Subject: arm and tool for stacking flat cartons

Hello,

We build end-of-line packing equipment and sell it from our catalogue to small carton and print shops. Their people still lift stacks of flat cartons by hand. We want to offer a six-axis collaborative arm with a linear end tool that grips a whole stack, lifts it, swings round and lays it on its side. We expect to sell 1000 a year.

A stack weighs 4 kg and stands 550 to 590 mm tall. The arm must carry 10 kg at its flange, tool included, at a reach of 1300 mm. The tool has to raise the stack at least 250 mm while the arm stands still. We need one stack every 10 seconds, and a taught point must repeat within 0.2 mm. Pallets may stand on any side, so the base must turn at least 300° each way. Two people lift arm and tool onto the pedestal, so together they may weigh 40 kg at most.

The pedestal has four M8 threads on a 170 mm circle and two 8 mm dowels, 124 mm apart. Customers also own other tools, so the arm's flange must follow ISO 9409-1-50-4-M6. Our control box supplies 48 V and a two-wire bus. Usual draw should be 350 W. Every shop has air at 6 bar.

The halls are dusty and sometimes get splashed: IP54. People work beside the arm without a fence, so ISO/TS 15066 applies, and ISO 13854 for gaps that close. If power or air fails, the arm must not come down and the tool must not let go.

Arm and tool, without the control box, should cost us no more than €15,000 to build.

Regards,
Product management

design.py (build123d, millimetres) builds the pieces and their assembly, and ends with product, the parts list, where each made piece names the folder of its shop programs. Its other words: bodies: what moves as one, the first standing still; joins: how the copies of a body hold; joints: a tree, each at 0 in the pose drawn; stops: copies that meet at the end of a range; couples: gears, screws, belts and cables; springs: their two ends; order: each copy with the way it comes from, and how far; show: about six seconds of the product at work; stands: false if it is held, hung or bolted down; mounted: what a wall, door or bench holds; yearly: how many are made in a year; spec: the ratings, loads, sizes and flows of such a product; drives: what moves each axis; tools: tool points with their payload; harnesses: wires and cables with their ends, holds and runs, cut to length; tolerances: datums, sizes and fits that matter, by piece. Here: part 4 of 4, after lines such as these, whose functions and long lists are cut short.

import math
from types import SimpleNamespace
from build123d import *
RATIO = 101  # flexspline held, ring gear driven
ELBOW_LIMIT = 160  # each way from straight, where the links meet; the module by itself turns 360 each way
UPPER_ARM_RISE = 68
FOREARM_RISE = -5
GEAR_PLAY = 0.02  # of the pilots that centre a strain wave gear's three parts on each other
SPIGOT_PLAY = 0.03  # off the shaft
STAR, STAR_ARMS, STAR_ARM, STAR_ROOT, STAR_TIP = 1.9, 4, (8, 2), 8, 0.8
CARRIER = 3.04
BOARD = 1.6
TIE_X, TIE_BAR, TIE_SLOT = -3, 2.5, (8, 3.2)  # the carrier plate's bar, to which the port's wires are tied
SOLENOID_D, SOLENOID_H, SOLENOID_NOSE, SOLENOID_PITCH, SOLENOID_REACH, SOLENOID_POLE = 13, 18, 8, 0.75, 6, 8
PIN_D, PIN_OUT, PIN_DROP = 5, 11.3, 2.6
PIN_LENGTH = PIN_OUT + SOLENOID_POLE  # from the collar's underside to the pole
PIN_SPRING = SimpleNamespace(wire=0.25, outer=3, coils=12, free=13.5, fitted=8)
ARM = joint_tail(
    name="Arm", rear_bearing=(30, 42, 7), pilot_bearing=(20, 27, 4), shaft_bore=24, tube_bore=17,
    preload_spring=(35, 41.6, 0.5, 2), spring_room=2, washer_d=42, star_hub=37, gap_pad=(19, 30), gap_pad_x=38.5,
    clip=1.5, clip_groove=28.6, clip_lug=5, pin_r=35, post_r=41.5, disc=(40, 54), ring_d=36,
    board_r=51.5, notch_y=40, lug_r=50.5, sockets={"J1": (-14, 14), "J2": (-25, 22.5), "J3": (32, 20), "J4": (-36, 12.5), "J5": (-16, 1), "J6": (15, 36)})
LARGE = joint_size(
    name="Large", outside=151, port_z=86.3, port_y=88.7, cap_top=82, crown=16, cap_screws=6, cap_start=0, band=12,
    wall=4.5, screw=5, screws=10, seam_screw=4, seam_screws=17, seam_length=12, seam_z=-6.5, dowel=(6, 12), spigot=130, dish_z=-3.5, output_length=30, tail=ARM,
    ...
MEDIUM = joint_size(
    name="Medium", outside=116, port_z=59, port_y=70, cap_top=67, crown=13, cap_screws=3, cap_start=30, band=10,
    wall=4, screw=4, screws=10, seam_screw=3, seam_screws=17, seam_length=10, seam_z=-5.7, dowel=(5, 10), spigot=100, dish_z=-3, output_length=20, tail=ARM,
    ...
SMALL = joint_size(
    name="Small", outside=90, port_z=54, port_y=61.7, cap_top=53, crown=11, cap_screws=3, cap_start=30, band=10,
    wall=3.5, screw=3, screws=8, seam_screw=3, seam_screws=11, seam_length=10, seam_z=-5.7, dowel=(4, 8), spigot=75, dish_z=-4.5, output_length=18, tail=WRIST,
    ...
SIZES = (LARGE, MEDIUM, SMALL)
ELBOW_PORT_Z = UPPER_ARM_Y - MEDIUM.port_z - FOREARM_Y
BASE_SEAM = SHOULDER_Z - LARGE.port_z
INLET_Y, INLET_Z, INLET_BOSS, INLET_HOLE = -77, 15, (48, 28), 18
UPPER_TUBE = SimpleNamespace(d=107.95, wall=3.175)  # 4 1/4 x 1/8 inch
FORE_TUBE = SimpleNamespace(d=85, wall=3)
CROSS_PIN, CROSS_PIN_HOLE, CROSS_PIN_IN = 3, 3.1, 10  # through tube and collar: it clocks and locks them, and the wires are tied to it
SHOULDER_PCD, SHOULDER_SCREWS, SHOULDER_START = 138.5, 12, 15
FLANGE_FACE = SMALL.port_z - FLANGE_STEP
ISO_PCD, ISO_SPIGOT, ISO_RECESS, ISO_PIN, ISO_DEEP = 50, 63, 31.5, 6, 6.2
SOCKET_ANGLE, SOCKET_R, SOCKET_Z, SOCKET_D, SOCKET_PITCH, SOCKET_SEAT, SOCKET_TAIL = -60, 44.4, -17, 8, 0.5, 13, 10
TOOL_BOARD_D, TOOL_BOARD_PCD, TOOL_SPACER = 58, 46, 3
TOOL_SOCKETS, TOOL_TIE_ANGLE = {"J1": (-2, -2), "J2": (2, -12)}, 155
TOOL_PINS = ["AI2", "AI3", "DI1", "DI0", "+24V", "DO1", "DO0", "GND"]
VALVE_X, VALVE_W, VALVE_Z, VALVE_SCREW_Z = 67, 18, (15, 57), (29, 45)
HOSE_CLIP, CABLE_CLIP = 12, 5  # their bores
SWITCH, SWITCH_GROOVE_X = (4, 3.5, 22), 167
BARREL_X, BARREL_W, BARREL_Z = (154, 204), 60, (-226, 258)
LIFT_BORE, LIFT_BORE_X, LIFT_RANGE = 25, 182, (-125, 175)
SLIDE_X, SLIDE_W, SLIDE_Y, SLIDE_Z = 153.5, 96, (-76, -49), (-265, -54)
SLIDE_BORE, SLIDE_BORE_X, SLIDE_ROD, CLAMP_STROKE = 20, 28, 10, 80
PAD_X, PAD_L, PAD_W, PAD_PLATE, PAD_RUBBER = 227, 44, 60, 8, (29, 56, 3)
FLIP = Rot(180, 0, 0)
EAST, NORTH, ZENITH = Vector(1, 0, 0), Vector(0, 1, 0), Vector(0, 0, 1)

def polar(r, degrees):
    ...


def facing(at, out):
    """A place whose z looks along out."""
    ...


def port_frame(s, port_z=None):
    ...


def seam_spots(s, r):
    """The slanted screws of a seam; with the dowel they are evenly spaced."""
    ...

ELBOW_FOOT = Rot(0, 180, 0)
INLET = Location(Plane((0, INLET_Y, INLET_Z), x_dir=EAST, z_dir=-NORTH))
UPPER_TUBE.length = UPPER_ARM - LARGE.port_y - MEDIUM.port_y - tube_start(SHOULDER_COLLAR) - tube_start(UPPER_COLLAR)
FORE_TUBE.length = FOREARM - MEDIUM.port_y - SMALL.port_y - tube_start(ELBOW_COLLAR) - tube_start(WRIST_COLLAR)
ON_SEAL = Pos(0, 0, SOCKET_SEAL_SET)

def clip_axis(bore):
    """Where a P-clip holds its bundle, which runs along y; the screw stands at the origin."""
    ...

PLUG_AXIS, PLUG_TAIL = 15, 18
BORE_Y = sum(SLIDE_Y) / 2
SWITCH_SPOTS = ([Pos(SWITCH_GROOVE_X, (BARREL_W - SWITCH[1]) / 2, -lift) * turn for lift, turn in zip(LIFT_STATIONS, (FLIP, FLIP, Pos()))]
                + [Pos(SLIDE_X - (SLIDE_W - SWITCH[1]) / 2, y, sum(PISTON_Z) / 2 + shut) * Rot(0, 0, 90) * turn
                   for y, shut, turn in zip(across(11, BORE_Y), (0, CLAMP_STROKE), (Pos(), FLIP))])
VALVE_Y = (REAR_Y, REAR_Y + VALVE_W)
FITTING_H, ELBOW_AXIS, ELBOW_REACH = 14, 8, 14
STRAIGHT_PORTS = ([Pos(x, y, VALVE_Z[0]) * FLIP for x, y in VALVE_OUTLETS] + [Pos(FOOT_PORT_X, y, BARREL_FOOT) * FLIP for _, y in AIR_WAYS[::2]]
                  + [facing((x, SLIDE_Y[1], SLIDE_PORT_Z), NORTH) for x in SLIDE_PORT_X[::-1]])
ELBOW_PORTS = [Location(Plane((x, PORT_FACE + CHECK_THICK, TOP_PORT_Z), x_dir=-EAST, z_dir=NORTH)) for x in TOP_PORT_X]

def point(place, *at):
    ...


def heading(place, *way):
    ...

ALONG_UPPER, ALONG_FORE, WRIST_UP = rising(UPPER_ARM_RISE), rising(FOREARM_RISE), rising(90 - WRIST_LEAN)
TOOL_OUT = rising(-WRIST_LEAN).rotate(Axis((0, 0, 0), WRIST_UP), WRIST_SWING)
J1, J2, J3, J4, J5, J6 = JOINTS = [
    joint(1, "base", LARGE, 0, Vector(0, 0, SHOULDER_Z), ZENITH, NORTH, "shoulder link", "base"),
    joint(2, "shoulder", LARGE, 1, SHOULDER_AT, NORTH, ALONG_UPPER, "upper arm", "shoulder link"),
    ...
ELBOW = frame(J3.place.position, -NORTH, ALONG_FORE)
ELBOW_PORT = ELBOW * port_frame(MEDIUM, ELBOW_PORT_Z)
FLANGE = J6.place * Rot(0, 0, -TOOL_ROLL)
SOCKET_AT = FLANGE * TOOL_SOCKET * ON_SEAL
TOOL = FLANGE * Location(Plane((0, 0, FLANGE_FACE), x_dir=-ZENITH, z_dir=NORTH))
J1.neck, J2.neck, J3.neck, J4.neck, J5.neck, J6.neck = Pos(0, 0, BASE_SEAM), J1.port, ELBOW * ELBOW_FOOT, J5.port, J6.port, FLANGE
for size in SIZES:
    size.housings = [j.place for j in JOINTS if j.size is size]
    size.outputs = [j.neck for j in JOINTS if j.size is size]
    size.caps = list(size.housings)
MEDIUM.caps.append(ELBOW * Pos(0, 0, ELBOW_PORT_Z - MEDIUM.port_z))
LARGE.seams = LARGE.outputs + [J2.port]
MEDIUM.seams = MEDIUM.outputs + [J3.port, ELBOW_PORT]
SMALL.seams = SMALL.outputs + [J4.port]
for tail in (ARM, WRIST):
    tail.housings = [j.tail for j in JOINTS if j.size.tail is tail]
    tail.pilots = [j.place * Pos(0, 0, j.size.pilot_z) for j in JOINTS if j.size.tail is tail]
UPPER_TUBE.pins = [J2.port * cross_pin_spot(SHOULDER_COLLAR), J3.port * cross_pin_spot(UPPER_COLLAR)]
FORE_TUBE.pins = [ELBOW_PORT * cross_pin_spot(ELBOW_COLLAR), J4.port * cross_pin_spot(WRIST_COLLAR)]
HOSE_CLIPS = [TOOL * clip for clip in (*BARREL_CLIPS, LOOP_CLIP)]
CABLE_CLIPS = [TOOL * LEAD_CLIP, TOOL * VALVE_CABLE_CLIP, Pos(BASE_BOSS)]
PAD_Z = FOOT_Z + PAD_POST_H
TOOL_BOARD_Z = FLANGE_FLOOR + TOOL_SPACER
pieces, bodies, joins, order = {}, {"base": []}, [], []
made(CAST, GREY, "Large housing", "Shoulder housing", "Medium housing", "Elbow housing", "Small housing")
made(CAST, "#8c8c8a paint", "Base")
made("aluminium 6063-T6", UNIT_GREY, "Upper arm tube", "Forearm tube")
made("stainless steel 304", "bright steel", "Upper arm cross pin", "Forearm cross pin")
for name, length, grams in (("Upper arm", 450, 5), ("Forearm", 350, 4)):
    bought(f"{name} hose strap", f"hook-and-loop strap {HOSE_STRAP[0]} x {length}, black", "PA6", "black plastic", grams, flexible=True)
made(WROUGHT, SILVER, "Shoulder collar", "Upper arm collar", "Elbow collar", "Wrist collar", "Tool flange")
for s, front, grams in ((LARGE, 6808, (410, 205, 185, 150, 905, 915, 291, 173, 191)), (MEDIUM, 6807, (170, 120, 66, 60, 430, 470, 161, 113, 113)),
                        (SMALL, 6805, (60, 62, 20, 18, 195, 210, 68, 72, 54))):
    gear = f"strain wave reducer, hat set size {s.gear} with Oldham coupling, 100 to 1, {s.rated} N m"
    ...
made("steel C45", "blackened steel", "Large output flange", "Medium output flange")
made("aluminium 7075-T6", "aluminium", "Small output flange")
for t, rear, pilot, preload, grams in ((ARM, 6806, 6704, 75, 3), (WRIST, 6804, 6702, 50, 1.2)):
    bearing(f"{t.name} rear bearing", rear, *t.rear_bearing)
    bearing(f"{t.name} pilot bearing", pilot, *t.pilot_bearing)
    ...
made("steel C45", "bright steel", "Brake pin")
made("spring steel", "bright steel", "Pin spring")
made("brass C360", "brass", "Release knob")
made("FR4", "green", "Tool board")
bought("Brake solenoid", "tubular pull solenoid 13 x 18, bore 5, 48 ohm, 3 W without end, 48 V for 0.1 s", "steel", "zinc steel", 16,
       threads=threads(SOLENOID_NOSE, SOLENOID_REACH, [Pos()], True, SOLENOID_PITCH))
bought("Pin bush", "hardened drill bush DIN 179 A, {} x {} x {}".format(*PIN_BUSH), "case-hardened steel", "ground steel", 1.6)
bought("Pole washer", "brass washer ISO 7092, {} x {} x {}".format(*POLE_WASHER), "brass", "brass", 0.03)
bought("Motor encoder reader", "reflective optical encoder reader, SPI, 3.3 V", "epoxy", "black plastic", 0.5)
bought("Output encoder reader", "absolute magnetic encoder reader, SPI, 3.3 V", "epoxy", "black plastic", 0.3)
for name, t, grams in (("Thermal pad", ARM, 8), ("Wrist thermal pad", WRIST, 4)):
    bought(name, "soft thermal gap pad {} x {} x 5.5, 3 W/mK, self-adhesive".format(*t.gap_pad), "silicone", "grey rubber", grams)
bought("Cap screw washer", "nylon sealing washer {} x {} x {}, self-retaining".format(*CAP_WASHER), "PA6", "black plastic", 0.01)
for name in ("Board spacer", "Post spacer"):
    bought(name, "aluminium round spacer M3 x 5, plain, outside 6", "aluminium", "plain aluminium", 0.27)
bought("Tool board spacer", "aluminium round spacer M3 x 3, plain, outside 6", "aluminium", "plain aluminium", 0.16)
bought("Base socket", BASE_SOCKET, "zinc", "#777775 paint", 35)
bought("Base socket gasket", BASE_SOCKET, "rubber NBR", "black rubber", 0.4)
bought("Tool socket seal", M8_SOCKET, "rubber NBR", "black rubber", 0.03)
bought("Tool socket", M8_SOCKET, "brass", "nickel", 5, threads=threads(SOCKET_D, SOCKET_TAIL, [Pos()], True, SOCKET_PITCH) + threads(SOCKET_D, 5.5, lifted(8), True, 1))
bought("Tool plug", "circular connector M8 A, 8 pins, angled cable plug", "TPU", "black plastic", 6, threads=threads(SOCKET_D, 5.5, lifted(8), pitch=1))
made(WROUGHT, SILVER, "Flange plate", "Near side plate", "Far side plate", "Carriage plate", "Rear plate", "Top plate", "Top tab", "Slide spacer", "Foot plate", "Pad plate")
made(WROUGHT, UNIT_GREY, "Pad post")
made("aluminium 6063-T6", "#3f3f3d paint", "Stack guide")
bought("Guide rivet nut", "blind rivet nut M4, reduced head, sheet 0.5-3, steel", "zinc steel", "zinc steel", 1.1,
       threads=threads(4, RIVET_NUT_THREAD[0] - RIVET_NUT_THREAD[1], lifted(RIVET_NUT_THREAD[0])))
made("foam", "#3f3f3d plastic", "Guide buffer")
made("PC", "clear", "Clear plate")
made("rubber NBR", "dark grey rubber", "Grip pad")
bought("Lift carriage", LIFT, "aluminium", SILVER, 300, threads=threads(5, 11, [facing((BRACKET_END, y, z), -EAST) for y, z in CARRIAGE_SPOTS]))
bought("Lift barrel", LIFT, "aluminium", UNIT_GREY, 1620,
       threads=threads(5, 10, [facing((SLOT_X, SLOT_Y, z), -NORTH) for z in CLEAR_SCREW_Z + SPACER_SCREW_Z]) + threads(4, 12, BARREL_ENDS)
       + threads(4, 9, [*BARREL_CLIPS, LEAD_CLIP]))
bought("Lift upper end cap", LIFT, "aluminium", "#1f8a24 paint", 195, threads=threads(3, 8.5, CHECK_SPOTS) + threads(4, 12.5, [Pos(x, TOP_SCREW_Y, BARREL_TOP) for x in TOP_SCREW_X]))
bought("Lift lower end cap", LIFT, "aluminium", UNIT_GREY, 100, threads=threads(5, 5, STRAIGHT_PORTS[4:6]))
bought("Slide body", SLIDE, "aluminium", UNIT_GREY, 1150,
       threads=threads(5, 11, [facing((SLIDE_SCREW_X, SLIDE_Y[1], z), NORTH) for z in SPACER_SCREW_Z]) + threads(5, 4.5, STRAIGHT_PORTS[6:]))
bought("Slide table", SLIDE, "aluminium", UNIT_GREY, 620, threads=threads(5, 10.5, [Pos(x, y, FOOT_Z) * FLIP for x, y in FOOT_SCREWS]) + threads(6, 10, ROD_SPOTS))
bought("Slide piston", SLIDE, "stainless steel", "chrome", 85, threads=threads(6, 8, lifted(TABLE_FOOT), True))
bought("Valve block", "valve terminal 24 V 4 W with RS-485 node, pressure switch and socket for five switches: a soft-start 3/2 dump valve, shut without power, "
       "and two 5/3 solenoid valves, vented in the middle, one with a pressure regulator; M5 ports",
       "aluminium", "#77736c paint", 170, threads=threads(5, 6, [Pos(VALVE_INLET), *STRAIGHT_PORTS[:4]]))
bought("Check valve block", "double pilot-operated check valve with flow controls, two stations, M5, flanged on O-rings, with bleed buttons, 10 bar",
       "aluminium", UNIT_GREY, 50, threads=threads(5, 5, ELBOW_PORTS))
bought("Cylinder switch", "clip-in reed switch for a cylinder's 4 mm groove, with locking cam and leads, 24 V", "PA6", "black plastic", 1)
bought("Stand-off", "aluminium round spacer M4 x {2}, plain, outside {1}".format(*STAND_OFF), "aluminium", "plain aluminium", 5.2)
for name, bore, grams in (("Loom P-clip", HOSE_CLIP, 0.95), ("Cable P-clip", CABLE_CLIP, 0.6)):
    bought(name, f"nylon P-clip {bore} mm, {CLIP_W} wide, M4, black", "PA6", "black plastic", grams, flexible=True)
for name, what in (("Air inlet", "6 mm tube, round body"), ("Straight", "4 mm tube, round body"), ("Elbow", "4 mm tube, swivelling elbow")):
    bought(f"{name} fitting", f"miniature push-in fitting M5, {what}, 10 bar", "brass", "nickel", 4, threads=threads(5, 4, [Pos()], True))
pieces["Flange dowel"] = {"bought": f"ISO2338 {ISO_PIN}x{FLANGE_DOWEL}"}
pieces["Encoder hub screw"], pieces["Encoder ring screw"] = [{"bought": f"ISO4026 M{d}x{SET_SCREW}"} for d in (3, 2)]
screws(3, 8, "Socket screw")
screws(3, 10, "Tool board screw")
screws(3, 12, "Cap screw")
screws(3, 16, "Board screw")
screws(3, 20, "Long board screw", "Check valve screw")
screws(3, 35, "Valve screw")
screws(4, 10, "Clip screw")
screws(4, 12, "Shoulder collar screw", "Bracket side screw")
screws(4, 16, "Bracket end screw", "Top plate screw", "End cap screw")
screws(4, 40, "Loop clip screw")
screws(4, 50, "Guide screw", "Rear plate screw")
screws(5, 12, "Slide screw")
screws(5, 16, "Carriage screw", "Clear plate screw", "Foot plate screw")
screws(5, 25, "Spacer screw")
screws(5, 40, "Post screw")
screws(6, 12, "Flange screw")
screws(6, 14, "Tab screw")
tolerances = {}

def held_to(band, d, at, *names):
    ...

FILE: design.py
for s, housings, collars in ((LARGE, ["Large housing", "Shoulder housing"], ["Shoulder collar"]),
                             (MEDIUM, ["Medium housing"], ["Upper arm collar", "Elbow collar"]), (SMALL, ["Small housing"], ["Wrist collar"])):
    held_to("H7", s.gear_d, (0, 0, s.hat_z), *housings)
    held_to("H7", s.spigot, point(port_frame(s), 0, 0, s.seam_z), *housings)
    held_to("h6", s.gear_d - GEAR_PLAY, (0, 0, s.adapter_z + s.adapter_w / 2), f"{s.name} adapter plate")
    held_to("h6", s.spigot - SPIGOT_PLAY, (0, 0, s.seam_z), f"{s.name} output flange", *collars)
for place in (ELBOW_FOOT, port_frame(MEDIUM, ELBOW_PORT_Z)):
    held_to("H7", MEDIUM.spigot, point(place, 0, 0, MEDIUM.seam_z), "Elbow housing")
held_to("H7", LARGE.spigot, (0, 0, BASE_SEAM + LARGE.seam_z), "Base")
held_to("H7", SMALL.spigot, (0, 0, SMALL.seam_z), "Tool flange")
held_to("H7", ISO_RECESS, (0, 0, FLANGE_FACE + ISO_DEEP / 2), "Tool flange")


# ---- Order of assembly; each step also gives its copies to their body
# Screws are of class 12.9, the countersunk ones 10.9; those that clamp metal go in with thread lock, those through plastic dry.
def several(name, count, nth=0):
    return [f"{name}-{nth * count + k + 1}" for k in range(count)]


def put(body, names, way, travel, **more):
    names = [names] if isinstance(names, str) else names
    if body:
        bodies.setdefault(body, []).extend(names)
    return {"put": names, "from": way, "travel": travel, **more}


def group(name, *steps):
    order.append({"group": name, "steps": list(steps)})
    return "@" + name


def sized(j, name):
    return f"{j.size.name} {name}-{j.nth + 1}"


def tailed(j, name):
    return f"{j.size.tail.name} {name}-{(j.number - 1) % 3 + 1}"


def housing_of(j):
    return "Shoulder housing-1" if j is J2 else sized(j, "housing")


def build_module(j):
    s, n, cap, fixed, out, rotor = j.size, j.number, heading(j.place, 0, 0, 1), j.housing, j.output, f"{j.name} rotor"
    housing, shaft, tube, board, deep = housing_of(j), sized(j, "motor shaft"), sized(j, "cable tube"), tailed(j, "drive board"), 2 * s.port_z
    readers = [f"Motor encoder reader-{n}", f"Output encoder reader-{n}"]
    pad, port = f"Thermal pad-{n}" if s.tail is ARM else tailed(j, "thermal pad"), heading(j.place, 0, 1, 0)
    j.board_screws = several("Board screw", sum(other.size.high_posts for other in JOINTS[:n]))[-s.high_posts:]
    post_spacers, long_screws = [[put(fixed, several(name, 2), cap, deep)] if j is J3 else [] for name in ("Post spacer", "Long board screw")]
    joins.extend([
        [sized(j, "stator"), housing, "glue"], [sized(j, "rotor"), shaft, "glue"], [sized(j, "wave generator"), shaft, "press"],
        [sized(j, "front bearing inner ring"), shaft, "press"], [sized(j, "snap ring"), shaft, "snap"], [tailed(j, "rear bearing inner ring"), shaft, "press"],
        [tailed(j, "pilot bearing inner ring"), tube, "press"], [f"Release knob-{n}", f"Brake pin-{n}", "glue"], [f"Pin bush-{n}", housing, "press"],
        [sized(j, "front bearing outer ring"), sized(j, "adapter plate"), "glue"], [tube, sized(j, "output flange"), "glue"],
        [tailed(j, "friction ring"), shaft, "glue"], [tailed(j, "circlip"), shaft, "snap"], [tailed(j, "motor encoder disc"), tailed(j, "encoder hub"), "glue"],
        *[[reader, board, "solder"] for reader in readers], [pad, tailed(j, "carrier plate"), "glue"], [sized(j, "cable grommet"), board, "snap"]])
    spindle = group(
        f"{j.name} spindle", put(rotor, shaft, cap, 10), put(rotor, sized(j, "rotor"), -cap, deep),
        rings(rotor, fixed, sized(j, "front bearing {} ring"), -cap, deep), put(rotor, sized(j, "snap ring"), -cap, deep),
        rings(rotor, fixed, tailed(j, "rear bearing {} ring"), cap, 30))
    output = group(
        f"{j.name} output", put(out, sized(j, "output flange"), cap, 10), put(out, tube, cap, 20),
        rings(out, rotor, tailed(j, "pilot bearing {} ring"), cap, deep), put(out, sized(j, "flange O-ring"), cap, deep))
    catch = group(
        f"{j.name} catch", put(fixed, tailed(j, "carrier plate"), cap, 10), put(fixed, f"Brake solenoid-{n}", cap, 15),
        put(fixed, f"Pin spring-{n}", -cap, 30), *[put(f"{j.name} brake pin", f"{name}-{n}", -cap, 25) for name in ("Pole washer", "Brake pin")],
        put(f"{j.name} brake pin", f"Release knob-{n}", cap, 20))
    reading = group(f"{j.name} board", put(fixed, board, cap, 10), put(fixed, readers, -cap, 10))
    cross = rings(out, fixed, sized(j, "output bearing {} ring"), -cap, deep)
    cross["put"] += put(fixed, sized(j, "lip seal"), -cap, deep)["put"]
    return group(
        f"{j.name} module", put(fixed, housing, cap, 10), put(fixed, f"Pin bush-{n}", cap, deep), press_dowel(s, j.port, fixed, housing),
        put(fixed, [sized(j, "stator"), sized(j, "windings")], -cap, deep), put(fixed, tailed(j, "preload spring"), -cap, deep),
        put(None, spindle, -cap, deep), put(fixed, sized(j, "adapter plate"), -cap, deep), put(fixed, sized(j, "adapter O-ring"), -cap, deep),
        put(fixed, sized(j, "flexspline"), -cap, deep), put(rotor, [sized(j, "wave generator"), sized(j, "flexible bearing")], -cap, deep), cross,
        put(fixed, several(f"{s.name} gear screw", s.gear_screws, j.nth), -cap, deep), put(out, sized(j, "ring gear"), -cap, deep),
        put(None, output, -cap, deep), put(out, several(f"{s.name} output screw", s.screws, j.nth), -cap, 50),
        put(rotor, tailed(j, "friction ring"), cap, deep), put(f"{j.name} brake star", tailed(j, "brake star"), cap, deep),
        *[put(rotor, name, cap, deep) for name in (tailed(j, "friction washer"), *several(f"{s.name} brake wave spring", s.brake_springs, j.nth))],
        *[put(rotor, tailed(j, name), cap, deep) for name in ("brake shim", "circlip", "encoder hub")],
        put(rotor, f"Encoder hub screw-{n}", port, 10), put(rotor, tailed(j, "motor encoder disc"), cap, deep),
        put(out, tailed(j, "output encoder ring"), cap, deep), put(out, f"Encoder ring screw-{n}", port, 10),
        *post_spacers, put(None, catch, cap, deep), put(fixed, several("Board spacer", 4, n - 1), cap, deep),
        put(fixed, pad, cap, deep), put(None, reading, cap, deep), *long_screws, put(fixed, j.board_screws, cap, deep))


def rings(inner_body, outer_body, name, way, travel):
    """The step that puts both rings of a bearing."""
    step = put(inner_body, name.format("inner"), way, travel)
    step["put"] += put(outer_body, name.format("outer"), way, travel)["put"]
    return step


def press_dowel(s, seam, body, neck):
    dowel = f"{s.name} seam dowel-{s.seams.index(seam) + 1}"
    joins.append([dowel, neck, "press"])
    return put(body, dowel, heading(seam, 0, 1, 0), 20)


def close_seam(s, nth, body, radial=True):
    """The screws, tightened crosswise; then the slit ring is wound over them."""
    if radial:
        for name, spot in zip(several(f"{s.name} seam screw", s.seam_screws, nth), seam_spots(s, s.seam_r)):
            order.append(put(body, name, heading(s.seams[nth] * spot, 0, 0, 1), 20))
    ring, band = f"{s.name} slide ring-{nth + 1}", f"{s.name} flat ring-{nth + 1}"
    joins.append([band, ring, "press"])  # by its stretch
    for name, how in ((ring, "wound"), (band, "opened")):
        bodies[body].append(name)
        order.append({"put": [name], "in_place": how})  # the band is endless: it waits on the housing before the seam is shut


def add_module(j, way):
    module = build_module(j)
    order.append(put(None, module, way, 30))


def add_tube(body, way, first, tube, last):
    pins = several(f"{body.capitalize()} cross pin", 2)
    joins.extend([name, tube, "glue"] for name in (first, last, *pins))
    link = group(f"{body} tube", put(body, tube, way, 10), put(body, first, -way, 40), put(body, last, way, 40), put(body, pins, NORTH, 110))
    order.append(put(None, link, way, 30))


order += [put("base", "Base-1", ZENITH, 10), press_dowel(LARGE, J1.neck, "base", "Base-1"),
          *[put("base", name, -NORTH, 25) for name in ("Base socket gasket-1", "Base socket-1", several("Socket screw", 4))],
          put("base", "Cable P-clip-3", ZENITH, 30), put("base", "Clip screw-6", ZENITH, 30)]
add_module(J1, ZENITH)
close_seam(LARGE, 0, J1.output)
add_module(J2, NORTH)
close_seam(LARGE, 1, J2.output)
add_tube("upper arm", ALONG_UPPER, "Shoulder collar-1", "Upper arm tube-1", "Upper arm collar-1")
order.append(put("upper arm", several("Shoulder collar screw", SHOULDER_SCREWS), ALONG_UPPER, 25))
close_seam(LARGE, 2, "upper arm", radial=False)
add_module(J3, ALONG_UPPER)
close_seam(MEDIUM, 1, "upper arm")
elbow = group("elbow housing", put("forearm", "Elbow housing-1", -NORTH, 10), *[press_dowel(MEDIUM, seam, "forearm", "Elbow housing-1") for seam in (J3.neck, ELBOW_PORT)])
order.append(put(None, elbow, -NORTH, 30))
close_seam(MEDIUM, 0, "forearm")
add_tube("forearm", ALONG_FORE, "Elbow collar-1", "Forearm tube-1", "Wrist collar-1")
close_seam(MEDIUM, 2, "forearm")
add_module(J4, ALONG_FORE)
close_seam(SMALL, 3, "forearm")
add_module(J5, NORTH)
close_seam(SMALL, 0, J4.output)
add_module(J6, -WRIST_UP)
close_seam(SMALL, 1, J5.output)

OUT, SIDE, HIGH = TOOL_OUT, heading(TOOL, 0, 1, 0), heading(TOOL, 0, 0, 1)
flange = group(
    "tool flange", put("flange", "Tool flange-1", OUT, 10), press_dowel(SMALL, FLANGE, "flange", "Tool flange-1"),
    *[put("flange", name, heading(SOCKET_AT, 0, 0, 1), 20) for name in ("Tool socket seal-1", "Tool socket-1")],
    put("flange", several("Tool board spacer", 3), -OUT, 30), put("flange", "Tool board-1", -OUT, 30), put("flange", several("Tool board screw", 3), -OUT, 40))
order.append(put(None, flange, OUT, 30))
close_seam(SMALL, 2, "flange")

bracket = group(
    "bracket", put("flange", "Flange plate-1", OUT, 10),
    put("flange", ["Near side plate-1", "Far side plate-1"], OUT, 10), put("flange", several("Bracket end screw", 4), -OUT, 25))
order += [put("flange", "Flange dowel-1", OUT, 15), put(None, bracket, OUT, 15), put("flange", several("Flange screw", 4), OUT, 170)]
foot = group(
    "foot", put("clamp", "Foot plate-1", HIGH, 10), put("clamp", several("Pad post", 4), HIGH, 10), put("clamp", "Pad plate-1", HIGH, 10),
    put("clamp", several("Post screw", 4), -HIGH, 55), put("clamp", "Grip pad-1", HIGH, 10))
cylinder = put("lift", ["Lift barrel-1", "Lift upper end cap-1", "Lift lower end cap-1"], HIGH, 10)
cylinder["put"] += put("flange", "Lift carriage-1", HIGH, 10)["put"]
slide = put("lift", "Slide body-1", -SIDE, 20)
slide["put"] += put("clamp", ["Slide table-1", *several("Slide piston", 2)], -SIDE, 20)["put"]
guide = group("guide", put("lift", "Stack guide-1", OUT, 10), put("lift", several("Guide rivet nut", 4), -OUT, 15), put("lift", "Guide buffer-1", -HIGH, 15))
switches = {"Lift barrel-1": several("Cylinder switch", 3), "Slide body-1": several("Cylinder switch", 5)[3:]}
axes = group(
    "tool axes", cylinder, put("lift", several("End cap screw", 8)[::2], HIGH, 30), put("lift", several("End cap screw", 8)[1::2], -HIGH, 30),
    put(None, guide, OUT, 20), put("lift", several("Guide screw", 4), -OUT, 60),
    put("flange", "Carriage plate-1", -OUT, 10), put("flange", several("Carriage screw", 4), -OUT, 30),
    put("lift", "Clear plate-1", -SIDE, 10), put("lift", several("Clear plate screw", 2), -SIDE, 30),
    put("lift", "Top plate-1", HIGH, 10), put("lift", several("Top plate screw", 4), HIGH, 30),
    put("lift", "Top tab-1", OUT, 30), put("lift", several("Tab screw", 2), HIGH, 30),
    put("lift", "Check valve block-1", SIDE, 10), put("lift", several("Check valve screw", 2), SIDE, 30),
    put("lift", several("Elbow fitting", 4), SIDE, 10), put("lift", several("Straight fitting", 2, 2), -HIGH, 10),
    put("lift", "Slide spacer-1", -SIDE, 10), put("lift", several("Spacer screw", 2), -SIDE, 40),
    slide, put("lift", several("Slide screw", 2), SIDE, 90), put("lift", several("Straight fitting", 2, 3), SIDE, 20),
    put("lift", switches["Lift barrel-1"], SIDE, 10), put("lift", switches["Slide body-1"], -OUT, 10),
    put(None, foot, -HIGH, 60), put("clamp", several("Foot plate screw", 4), -HIGH, 30))
valves = group(
    "valves", put("flange", "Rear plate-1", SIDE, 10), put("flange", "Valve block-1", -OUT, 45), put("flange", several("Valve screw", 2), -OUT, 45),
    put("flange", "Air inlet fitting-1", HIGH, 10), put("flange", several("Straight fitting", 4), -HIGH, 10))
order += [put(None, axes, OUT, 30), put("flange", several("Bracket side screw", 2), -SIDE, 25), put("flange", several("Bracket side screw", 2, 1), SIDE, 25),
          put("flange", several("Stand-off", 2), SIDE, 10), put(None, valves, SIDE, 20), put("flange", several("Rear plate screw", 2), SIDE, 60),
          put("flange", "Tool plug-1", heading(SOCKET_AT, 0, 0, 1), 15),
          put("lift", [*several("Loom P-clip", 3), "Cable P-clip-1"], SIDE, 10), put("lift", several("Clip screw", 4), SIDE, 15),
          put("flange", "Stand-off-3", SIDE, 10), put("flange", ["Loom P-clip-4", "Cable P-clip-2"], SIDE, 10), put("flange", ["Loop clip screw-1", "Clip screw-5"], SIDE, 45),
          *[put(j.housing, sized(j, "cable grommet"), heading(j.place, 0, 0, 1), 10) for j in JOINTS]]
joins += [["Flange dowel-1", "Tool flange-1", "press"],  # m6 in H7 is only a drive fit: the plate's blind slot shuts the dowel in
          ["Grip pad-1", "Pad plate-1", "glue"], *[[nut, "Stack guide-1", "crimp"] for nut in several("Guide rivet nut", 4)], ["Guide buffer-1", "Stack guide-1", "glue"],
          *[[switch, body, "snap"] for body, names in switches.items() for switch in names]]
for body in ("upper arm", "forearm"):
    strap = f"{body.capitalize()} hose strap-1"
    bodies[body].append(strap)
    order.append({"put": [strap], "in_place": "wound"})
    joins.append([strap, f"{body.capitalize()} tube-1", "press"])  # by its pull

cap_fixings = [several(name, sum(len(s.caps) * s.cap_screws for s in SIZES)) for name in ("Cap screw washer", "Cap screw")]
for s in SIZES:
    for nth, (place, body) in enumerate(zip(s.caps, [j.housing for j in JOINTS if j.size is s] + ["forearm"]), 1):
        way = heading(place, 0, 0, 1)
        order += [put(body, f"{s.name} cap gasket-{nth}", way, 60), put(body, f"{s.name} cap-{nth}", way, 60),
                  *[put(body, [names.pop(0) for _ in range(s.cap_screws)], way, 60) for names in cap_fixings]]

# ---- Motion
# With tool and stack the elbow holds more than its rated torque whenever the forearm lies near level; stretched out, so do the shoulder
# and the first two wrists. All stay under their peaks, and their thermistors limit how long they may stand so.
ELBOW_BEND = UPPER_ARM_RISE - FOREARM_RISE
RANGES = [(-360, 360), (UPPER_ARM_RISE - 360, UPPER_ARM_RISE + 360), (-ELBOW_LIMIT - ELBOW_BEND, ELBOW_LIMIT - ELBOW_BEND), *[(-360, 360)] * 3]
joints, couples, drives, stops, springs = [], [], [], [], []
for j, travel in zip(JOINTS, RANGES):
    s, t, n, axis = j.size, j.size.tail, j.number, heading(j.place, 0, 0, 1)
    rides = j in (J1, J2)  # these two stand on their outputs, and their housings turn
    on, moves = (j.output, j.housing) if rides else (j.housing, j.output)
    pin, star = f"{j.name} brake pin", f"{j.name} brake star"
    joints += [
        {"name": j.name, "type": "hinge", "on": on, "moves": moves, "at": point(j.place, 0, 0, s.cross_z + s.cross_w / 2), "axis": axis, "range": travel},
        {"name": f"{j.name} rotor", "type": "hinge", "on": j.housing, "moves": f"{j.name} rotor", "at": point(j.place, 0, 0, s.stack_z), "axis": axis},
        {"name": star, "type": "hinge", "on": f"{j.name} rotor", "moves": star, "at": point(j.tail, 0, 0, t.star_z + STAR / 2), "axis": axis,
         "holds_by": [tailed(j, "friction washer"), tailed(j, "brake star")]},  # it slips when the pin catches it at speed
        {"name": pin, "type": "slide", "on": j.housing, "moves": pin, "at": point(j.tail, -t.pin_r, 0, t.pin_z + PIN_OUT), "axis": -axis,
         "range": [0, PIN_DROP], "holds_by": "load"}]  # the solenoid's pull holds it up, as drawn, and its spring drops it
    couples.append({"follows": f"{j.name} rotor", "drive": j.name, "ratio": -RATIO if rides else RATIO, "unit": True,
                    "between": [sized(j, "flexible bearing"), sized(j, "flexspline" if rides else "ring gear")]})  # both races go with the cam
    drives.append({"joint": j.name, "by": [sized(j, "stator"), sized(j, "rotor")], "rated": s.rated, "peak": s.peak, "speed": s.speed, "brake": True})
    stops += [{"joint": pin, "at": at, "between": [f"{name}-{n}", f"Brake solenoid-{n}"]} for at, name in ((0, "Pole washer"), (PIN_DROP, "Release knob"))]
    springs.append({"copy": f"Pin spring-{n}", "from": [j.housing, point(j.tail, -t.pin_r, 0, t.pin_z + PIN_LENGTH + PIN_SPRING.fitted)],
                    "to": [pin, point(j.tail, -t.pin_r, 0, t.pin_z + PIN_LENGTH)]})
joints += [{"name": "lift", "type": "slide", "on": "flange", "moves": "lift", "at": point(TOOL, LIFT_BORE_X, 0, 0), "axis": HIGH, "range": LIFT_RANGE},
           {"name": "clamp", "type": "slide", "on": "lift", "moves": "clamp", "at": point(TOOL, SLIDE_X, BORE_Y, SLIDE_Z[0]), "axis": HIGH, "range": [0, CLAMP_STROKE]}]
drives += [{"joint": "lift", "by": ["Lift carriage-1", "Lift barrel-1"], "rated": 250, "peak": 295, "speed": 500},
           {"joint": "clamp", "by": ["Slide body-1", "Slide piston-1"], "rated": 240, "peak": 280, "speed": 300}]
stops += [{"joint": "lift", "at": LIFT_RANGE[0], "between": ["Lift upper end cap-1", "Lift carriage-1"]},
          {"joint": "lift", "at": LIFT_RANGE[1], "between": ["Lift lower end cap-1", "Lift carriage-1"]},
          *[{"joint": "clamp", "at": at, "between": [name, "Slide body-1"]} for at, name in ((0, "Slide table-1"), (CLAMP_STROKE, "Slide piston-1"))]]

# ---- Electrics
# 48 V: from the control box and its 15 A fuse, through the base's socket, whose shell earths the arm. It runs from board to board
# beside the RS-485 bus: on three pairs of wires to the elbow, and on from there on one pair, behind the elbow board's 6 A fuse.
# The controller keeps the three wrists together under 5 A, which lifts tool and stack at 1 m/s.
# 12 V for gate drivers and brake, and 3.3 V for logic and encoders: switched down on each board.
# Motors: the three half bridges of their joint's board, through J3; at peak torque they take 20.2, 16 and 7.2 A, and over 15 A for 5 s at most.
# Heat: a thermistor in each motor's windings, through J6, and one at each board's bridges. From 100 C in the windings or 85 C at the bridges
# the controller slows the cycle and draws the arm in; 20 C higher the joint stops and its pin drops.
# Brake solenoids: through J4 and two switches in series, one the controller's, one on only while the 12 V is good.
# They are held from the 12 V; the 48 V reaches them only through a 0.5 A fuse and a one-shot of 0.1 s.
# Encoders: both readers are soldered under the board and read by SPI; each controller keeps in flash its joint's count of turns,
# and the run-out of the output ring, which it maps against the motor encoder in one turn.
# The stop button is on the box's pendant: the drives brake to rest, then two contactors cut the 48 V and lay it on the braking resistor.
# Under 40 V each board's 12 V goes off by itself, so the bridges die and the brake pins drop whatever the controller does. There is no fan.
# Tool: the tool board's 24 V feeds the valve terminal's node and the five cylinder switches, and moves nothing. DO0 opens the soft-start
# dump valve, DO1 frees the coils of the 5/3 valves, which the node works by RS-485 on AI2 and AI3; DI0 reports the pressure, DI1 a fault.
# Air, 6 bar: the plant's hose plugs into the valve block's inlet. With a 5/3 valve in its middle, with DO0 off, or when the air fails,
# the hoses are vented and the check valves lock lift and clamp where they stand; their buttons bleed them by hand.
# The lift runs only while the box's safeguard input is shut. Where people share the cell, the clamp's regulator is set to 3 bar: 140 N (ISO/TS 15066).
BOX_FUSE, WRIST_FUSE, WRIST_AMPS = 15, 6, 5
COLOURS = {"+48V": "red", "GND": "black", "BUS_A": "white", "BUS_B": "blue"}
TOOL_COLOURS = "white brown green yellow grey pink blue red"
PLUG_HEIGHT = 16
MOTOR_LEADS = ((-2, 0), (0, 0), (2, 0), (-1, 1.2), (1, 1.2))  # where three phases and the thermistor leave the windings
harnesses = []


def link_pins(pairs):
    """The nets of a link's socket, row by row."""
    return ["+48V"] * pairs + ["BUS_A"] + ["GND"] * pairs + ["BUS_B"]


def on_board(j, ref, **more):
    return {"board": tailed(j, "drive board"), "ref": ref, **more}


def loose_end(copy, by, place, **more):
    """Wires or a hose that leave a copy along a place's z."""
    return {"on": copy, "by": by, "at": place.position, "out": heading(place, 0, 0, 1), "row": heading(place, 1, 0, 0), **more}


def over_board(j, x, y, above):
    return point(j.tail, x, y, j.size.tail.board_z + BOARD + above)


def arch(j, ref, x, y):
    """The top of the bow from a plug to a spot of the board."""
    at = j.size.tail.sockets[ref]
    return over_board(j, (at[0] + x) / 2, (at[1] + y) / 2, PLUG_HEIGHT + 6)


def grommet(j):
    return {"by": sized(j, "cable grommet"), "at": over_board(j, 0, 0, 0), "along": heading(j.place, 0, 0, 1)}


def port_tie(j, **more):
    t = j.size.tail
    at = point(j.tail, TIE_X, t.notch_y + TIE_BAR + j.size.bundle / 2, t.carrier_z + CARRIER / 2)
    return {"tie": tailed(j, "carrier plate"), "at": at, "along": heading(j.place, -0.3, 0, 1), **more}


def pin_tie(name, place, along, bundle):
    return {"tie": name, "at": place.position + along.cross(NORTH) * (CROSS_PIN + bundle) / 2, "along": along + 0.3 * NORTH}


def in_clip(name, places, bore, nth):
    place = places[nth - 1] * clip_axis(bore)
    return {"by": f"{name}-{nth}", "at": place.position, "along": heading(place, 0, 1, 0)}


def cable_clip(nth):
    return in_clip("Cable P-clip", CABLE_CLIPS, CABLE_CLIP, nth)


def down_tube(j, ref="J1"):
    """From a plug through the grommet to the far end of the cable tube."""
    return [arch(j, ref, 0, 0), grommet(j), point(j.place, 0, 0, j.size.dish_z - 3)]

def up_port(j, loop=0, **more):
    """From the port to the tie and the plug; behind a turning seam the wires go round a loop, which spreads their twist."""
    s = j.size
    depth = (s.can_r - s.port_y) / 2
    way = [point(j.port, x * loop, y * abs(loop), depth) for x, y in ((-0.4, 0.6), (-1, 0.3), (-0.8, -0.2))] if loop else [point(j.port, 0, 0, depth)]
    return [*way, port_tie(j, **more), arch(j, "J2", TIE_X, s.tail.notch_y)]


def run(name, first, way, last):
    """A way's holds, and the runs from each to the next with their free lengths."""
    lengths, holds = iter(FREE_LENGTHS[name]), {}
    vias = [["a", next(lengths)]]
    for stop in way:
        if isinstance(stop, dict):
            hold = f"hold {len(holds) + 1}"
            holds[hold] = stop
            vias[-1].append(hold)
            vias.append([hold, next(lengths)])
        else:
            vias[-1].append(stop)
    vias[-1].append("b")
    return {"ends": {"a": first, "b": last}, "holds": holds, "runs": [{"via": via} for via in vias]}


def link(name, after, first, way, last, pairs=1, gauge=20, plus="+48V", in_tube=False):
    """Each wire is rated for its share of what the fuse before it lets through. The fine-stranded wires lie loose,
    so that each takes a joint's turn by itself; only the two of the bus are twisted together, with a long lay."""
    amps = WRIST_FUSE if pairs == 1 else BOX_FUSE / pairs
    harness = {"name": name, "after": after, **run(name, first, way, last), "wires": []}
    if in_tube:  # between the cross pins nothing turns
        harness["runs"][2]["cover"] = "twisted"
    for pin, net in enumerate(link_pins(pairs), 1):
        kind, load = ("AWG22 PTFE flex twisted pair", 0.05) if "BUS" in net else (f"AWG{gauge} PTFE flex", amps)
        harness["wires"].append([net.replace("+48V", plus), f"a.{pin}", f"b.{pin}", f"{kind} {COLOURS[net]}", load])
    harnesses.append(harness)


def leads(name, after, first, way, last, gauge, amps, nets, colours, lengths=None):
    wires = [[net, f"a.{pin}", f"b.{pin}", f"AWG{gauge} PTFE flex {colour}", amps] for pin, (net, colour) in enumerate(zip(nets, colours.split()), 1)]
    harnesses.append({"name": name, "after": after, **run(lengths or name, first, way, last), "wires": wires})


def on_tool_way(*spots):
    return [point(TOOL, *spot) for spot in spots]


def straight_end(k):
    return loose_end(f"Straight fitting-{k + 1}", "fitting", TOOL * STRAIGHT_PORTS[k] * Pos(0, 0, FITTING_H))


FREE_LENGTHS = {
    "Base link": (42, 250, 22), "Shoulder link": (42, 235, 60), "Upper arm link": (60, 110, 425, 100, 60), "Forearm link": (39, 255, 420, 80, 50),
    "First wrist link": (39, 205, 50), "Second wrist link": (39, 205, 50), "Tool link": (39, 205, 27),
    "Large motor": (38, 44, 28), "Medium motor": (39, 40, 26), "Small motor": (37, 50, 28), "Arm brake": [28], "Wrist brake": [20], "Tool socket": [29],
    "Valve cable": (105, 100), "Slide hose 1": [100], "Slide hose 2": [85]}
link("Base link", "Socket screw-4", on_board(J1, "J1", after="@base module"),
     [*down_tube(J1), (-12, 16, INLET_Z), (-26, 0, INLET_Z), (-8, -20, INLET_Z), cable_clip(3)],
     loose_end("Base socket-1", "lead", INLET * ON_SEAL * Pos(0, 0, -14) * FLIP, pitch=1.6), pairs=3)
link("Shoulder link", "@shoulder module", on_board(J2, "J1"), down_tube(J2) + up_port(J1, loop=-30), on_board(J1, "J2"), pairs=3)
link("Upper arm link", "Upper arm cross pin-2", on_board(J2, "J2", after="@upper arm tube"),
     [*up_port(J2, after="@upper arm tube")[::-1],
      *[pin_tie(name, place, ALONG_UPPER, LARGE.bundle) for name, place in zip(several("Upper arm cross pin", 2), UPPER_TUBE.pins)],
      *up_port(J3, after="@elbow module")], on_board(J3, "J2", after="@elbow module"), pairs=3, in_tube=True)
link("Forearm link", "Forearm cross pin-2", on_board(J3, "J5", after="@forearm tube"),
     [*down_tube(J3, "J5"), point(ELBOW, 0, 15, ELBOW_PORT_Z - 15),
      *[pin_tie(name, place, ALONG_FORE, SMALL.bundle) for name, place in zip(several("Forearm cross pin", 2), FORE_TUBE.pins)],
      *up_port(J4, after="@wrist 1 module")], on_board(J4, "J2", after="@wrist 1 module"), plus="FUSED>+48V", in_tube=True)
link("First wrist link", "@wrist 2 module", on_board(J4, "J1"), down_tube(J4) + up_port(J5, loop=-28), on_board(J5, "J2"))
link("Second wrist link", "@wrist 3 module", on_board(J5, "J1"), down_tube(J5) + up_port(J6, loop=28), on_board(J6, "J2"))
TOOL_TIE = FLANGE * Rot(0, 0, TOOL_TIE_ANGLE) * Pos(TOOL_BOARD_D / 2 - 2, 0, TOOL_BOARD_Z + BOARD + SMALL.bundle / 2)
link("Tool link", "Tool board screw-3", on_board(J6, "J1", after="@tool flange"),
     [*down_tube(J6), *[point(FLANGE, *polar(r, angle), -SMALL.neck_depth) for r, angle in ((10, -60), (21, -30), (23, 20), (23, 70), (24, 120))],
      {"tie": "Tool board-1", "at": TOOL_TIE.position, "along": heading(TOOL_TIE, 0, 1, 0)}], {"board": "Tool board-1", "ref": "J1", "out": heading(FLANGE, -1, 0, 0)}, gauge=22)
for j in JOINTS:
    s, t, last = j.size, j.size.tail, j.board_screws[-1]
    root, rise = facing((0, s.motor_d / 2 - 2, s.rear_z), NORTH), max(s.can_r, t.notch_y) + 4
    bow = [over_board(j, 7, t.notch_y, 7), over_board(j, 2, 27, 5)] if t is ARM else [arch(j, "J3", 7, rise)]
    stem, power, sensor = FREE_LENGTHS[f"{s.name} motor"]
    harnesses.append({
        "name": f"{j.name} motor".capitalize(), "after": last,
        "ends": {"a": loose_end(sized(j, "windings"), "lead", j.place * root, pins={str(pin): point(j.place * root, *at) for pin, at in enumerate(MOTOR_LEADS, 1)}),
                 "b": on_board(j, "J3", fitted_in_place=True), "c": on_board(j, "J6", fitted_in_place=True)},
        "holds": {"fork": {"at": over_board(j, 7, rise, -4), "along": heading(j.place, 0, 0, 1)}},
        "runs": [["a", stem, point(j.place, 2, rise, s.rear_z + 4), "fork"], ["fork", power, *bow, "b"], ["fork", sensor, "c"]],
        "wires": [[net, f"a.{pin}", f"b.{pin}", f"AWG{s.lead_gauge} PTFE flex {colour}", s.amps] for pin, net, colour in zip((1, 2, 3), "UVW", ("red", "white", "black"))]
        + [[net, f"a.{pin + 3}", f"c.{pin}", "AWG28 PTFE flex twisted pair yellow", 0.002] for pin, net in enumerate(("T_MOTOR", "GND"), 1)]})
    coil = j.tail * facing((SOLENOID_D / 2 - t.pin_r, 0, t.pin_z + PIN_OUT + SOLENOID_H - 3), EAST)
    leads(f"{j.name} brake".capitalize(), last, loose_end(f"Brake solenoid-{j.number}", "lead", coil, pitch=1.5), [], on_board(j, "J4"),
          26, 0.25, ("COIL", "BRAKE"), "red black", f"{t.name} brake")
leads("Tool socket", "Tool board screw-3", loose_end("Tool socket-1", "lead", SOCKET_AT * Pos(0, 0, -SOCKET_TAIL) * FLIP * Rot(0, 0, 90), pitch=0.8), [],
      {"board": "Tool board-1", "ref": "J2", "fitted_in_place": True}, 28, 0.3, TOOL_PINS, TOOL_COLOURS)
harnesses.append({
    "name": "Valve cable", "after": "Tool plug-1",
    **run("Valve cable", loose_end("Tool socket-1", "M8 8", SOCKET_AT * facing((0, -PLUG_TAIL, PLUG_AXIS), -NORTH), drawn="Tool plug-1"),
          [*on_tool_way((-15, 15, -62), (0, 36, -40)), cable_clip(2), *on_tool_way((15, 50, 25))],
          loose_end("Valve block-1", "mould", TOOL * facing((VALVE_X, VALVE_Y[1] - 6, VALVE_Z[0] + 7), -EAST))),
    "cables": [{"kind": "8x0.14 twisted pair cable", "d": 4.9, "from": "a", "to": "b",
                "cores": [[net, str(pin), str(pin), colour, 0.2] for pin, (net, colour) in enumerate(zip(TOOL_PINS, TOOL_COLOURS.split()), 1)]}]})
for k in range(2):
    name = f"Slide hose {k + 1}"
    harnesses.append({"name": name, **run(name, straight_end(4 + k), [], straight_end(6 + k)), "cables": [{"kind": "black air hose", "d": 4, "from": "a", "to": "b"}]})

# The lift's four hoses and the switches' leads hang in one wrapped loop behind the bracket, and are clipped to the barrel's back.
loom = {
    "name": "Lift loom", "after": "Rear plate screw-2", "cables": [],
    "ends": {"switches": loose_end("Valve block-1", "JST GH 10", TOOL * Pos(VALVE_X + 6, sum(VALVE_Y) / 2, VALVE_Z[0]) * FLIP * Rot(0, 0, 90))},
    "holds": {"lead clip": cable_clip(1), **{f"clip {n}": in_clip("Loom P-clip", HOSE_CLIPS, HOSE_CLIP, n) for n in range(1, 5)},
              "barrel": {"by": "tape", "on": "Lift barrel-1", "at": point(TOOL, 162, BARREL_W / 2 + 3, -72), "along": HIGH},
              "slide": {"by": "tape", "on": "Slide body-1", "at": point(TOOL, 114, SLIDE_Y[1] + 2.5, -232), "along": OUT}},
    "runs": [["switches", 60, "clip 4"], {"via": ["clip 4", 335, *on_tool_way((90, 68, -130), (137, 55, -195), (184, 40, -130)), "clip 3"], "cover": "spiral"},
             {"via": ["clip 3", 136, *on_tool_way((184, 38, 0)), "clip 2", 96, "clip 1"], "cover": "ties"},
             ["clip 2", 50, "switch 1"], ["clip 3", 60, "switch 2"], ["clip 3", 60, *on_tool_way((173, 37, -46)), "barrel"], ["barrel", 95, "switch 3"],
             ["barrel", 136, "lead clip", 135, *on_tool_way((158, 36, -238), (130, 5, -238)), "slide"],
             ["slide", 90, *on_tool_way((90, -58, -220), (98, -69, -205)), "switch 4"], ["slide", 70, *on_tool_way((97, -52, -212)), "switch 5"]]}
for k, port in enumerate(ELBOW_PORTS):
    valve, check = f"valve {k + 1}", f"check {k + 1}"
    loom["ends"] |= {valve: straight_end(k), check: loose_end(f"Elbow fitting-{k + 1}", "fitting", TOOL * port * facing((0, -ELBOW_REACH, ELBOW_AXIS), -NORTH))}
    loom["runs"] += [[valve, 45, "clip 4"], ["clip 1", (85, 82, 80, 80)[k], check]]
    loom["cables"].append({"kind": "black air hose", "d": 4, "from": valve, "to": check})
for k, (spot, net) in enumerate(zip(SWITCH_SPOTS, ("DOWN", "PARKED", "UP", "OPEN", "SHUT"))):
    switch = f"switch {k + 1}"
    loom["ends"][switch] = loose_end(f"Cylinder switch-{k + 1}", "mould", TOOL * spot * Pos(0, 0, SWITCH[2] / 2))
    loom["cables"].append({"kind": "2x0.14 robot cable", "d": 2.7, "from": "switches", "to": switch,
                           "cores": [["+24V", str(2 * k + 1), "1", "brown", 0.01], [net, str(2 * k + 2), "2", "blue", 0.01]]})
harnesses.append(loom)

# One valve's hoses feed the two sides of the slide; the other's lead over the lift's piston and under it.
AIR_ENDS = [*[point(port, 0, 0, 5) for port in STRAIGHT_PORTS[4:6]], (LIFT_BORE_X, 0, BARREL_Z[1] - 5), (LIFT_BORE_X, 0, BARREL_Z[0] + 5)]
flows = [{"of": "air", "bar": 6, "in": point(TOOL * port, 0, 3 - ELBOW_REACH, ELBOW_AXIS), "out": point(TOOL, *end), "bore": 2}
         for port, end in zip(ELBOW_PORTS, AIR_ENDS)]

product = {
    "name": "Six-axis collaborative robot arm with linear end tool",
    "yearly": 1000,
    "pieces": pieces, "bodies": bodies, "joins": joins, "joints": joints, "couples": couples, "drives": drives,
    "stops": stops, "springs": springs, "order": order, "harnesses": harnesses, "tolerances": tolerances,
    # The arm is rated for 10 kg at the flange: 6 kg for the tool with its hoses, and a stack of 4 kg.
    "tools": [{"on": "Grip pad-1", "at": point(TOOL, PAD_X, 0, PAD_Z + PAD_PLATE + PAD_RUBBER[2]), "payload_kg": 4}],
    "show": [{"move": {"base": -30, "shoulder": 12, "elbow": -26, "wrist 1": -9, "wrist 2": 24, "wrist 3": 4, "lift": LIFT_RANGE[0]}, "seconds": 1.2},
             {"move": {"clamp": CLAMP_STROKE}, "seconds": 0.5},
             {"move": {"lift": LIFT_RANGE[1]}, "seconds": 0.9},
             {"move": {"base": 155, "shoulder": -18, "elbow": 22, "wrist 1": 9, "wrist 2": -30, "wrist 3": 90}, "seconds": 2.5},
             {"move": {"clamp": 0}, "seconds": 0.5},
             {"move": {"lift": 0, **{j.name: 0 for j in JOINTS}}, "seconds": 2.1}],
    "stands": False, "mounted": ["Base-1"],
    "spec": {"grams": 28900 + 6000, "volts": 48, "watts": 350, "ip": 54, "flows": flows, "mates": [["Base-1", "PCD 170"], ["Tool flange-1", "PCD 50"]]},
}
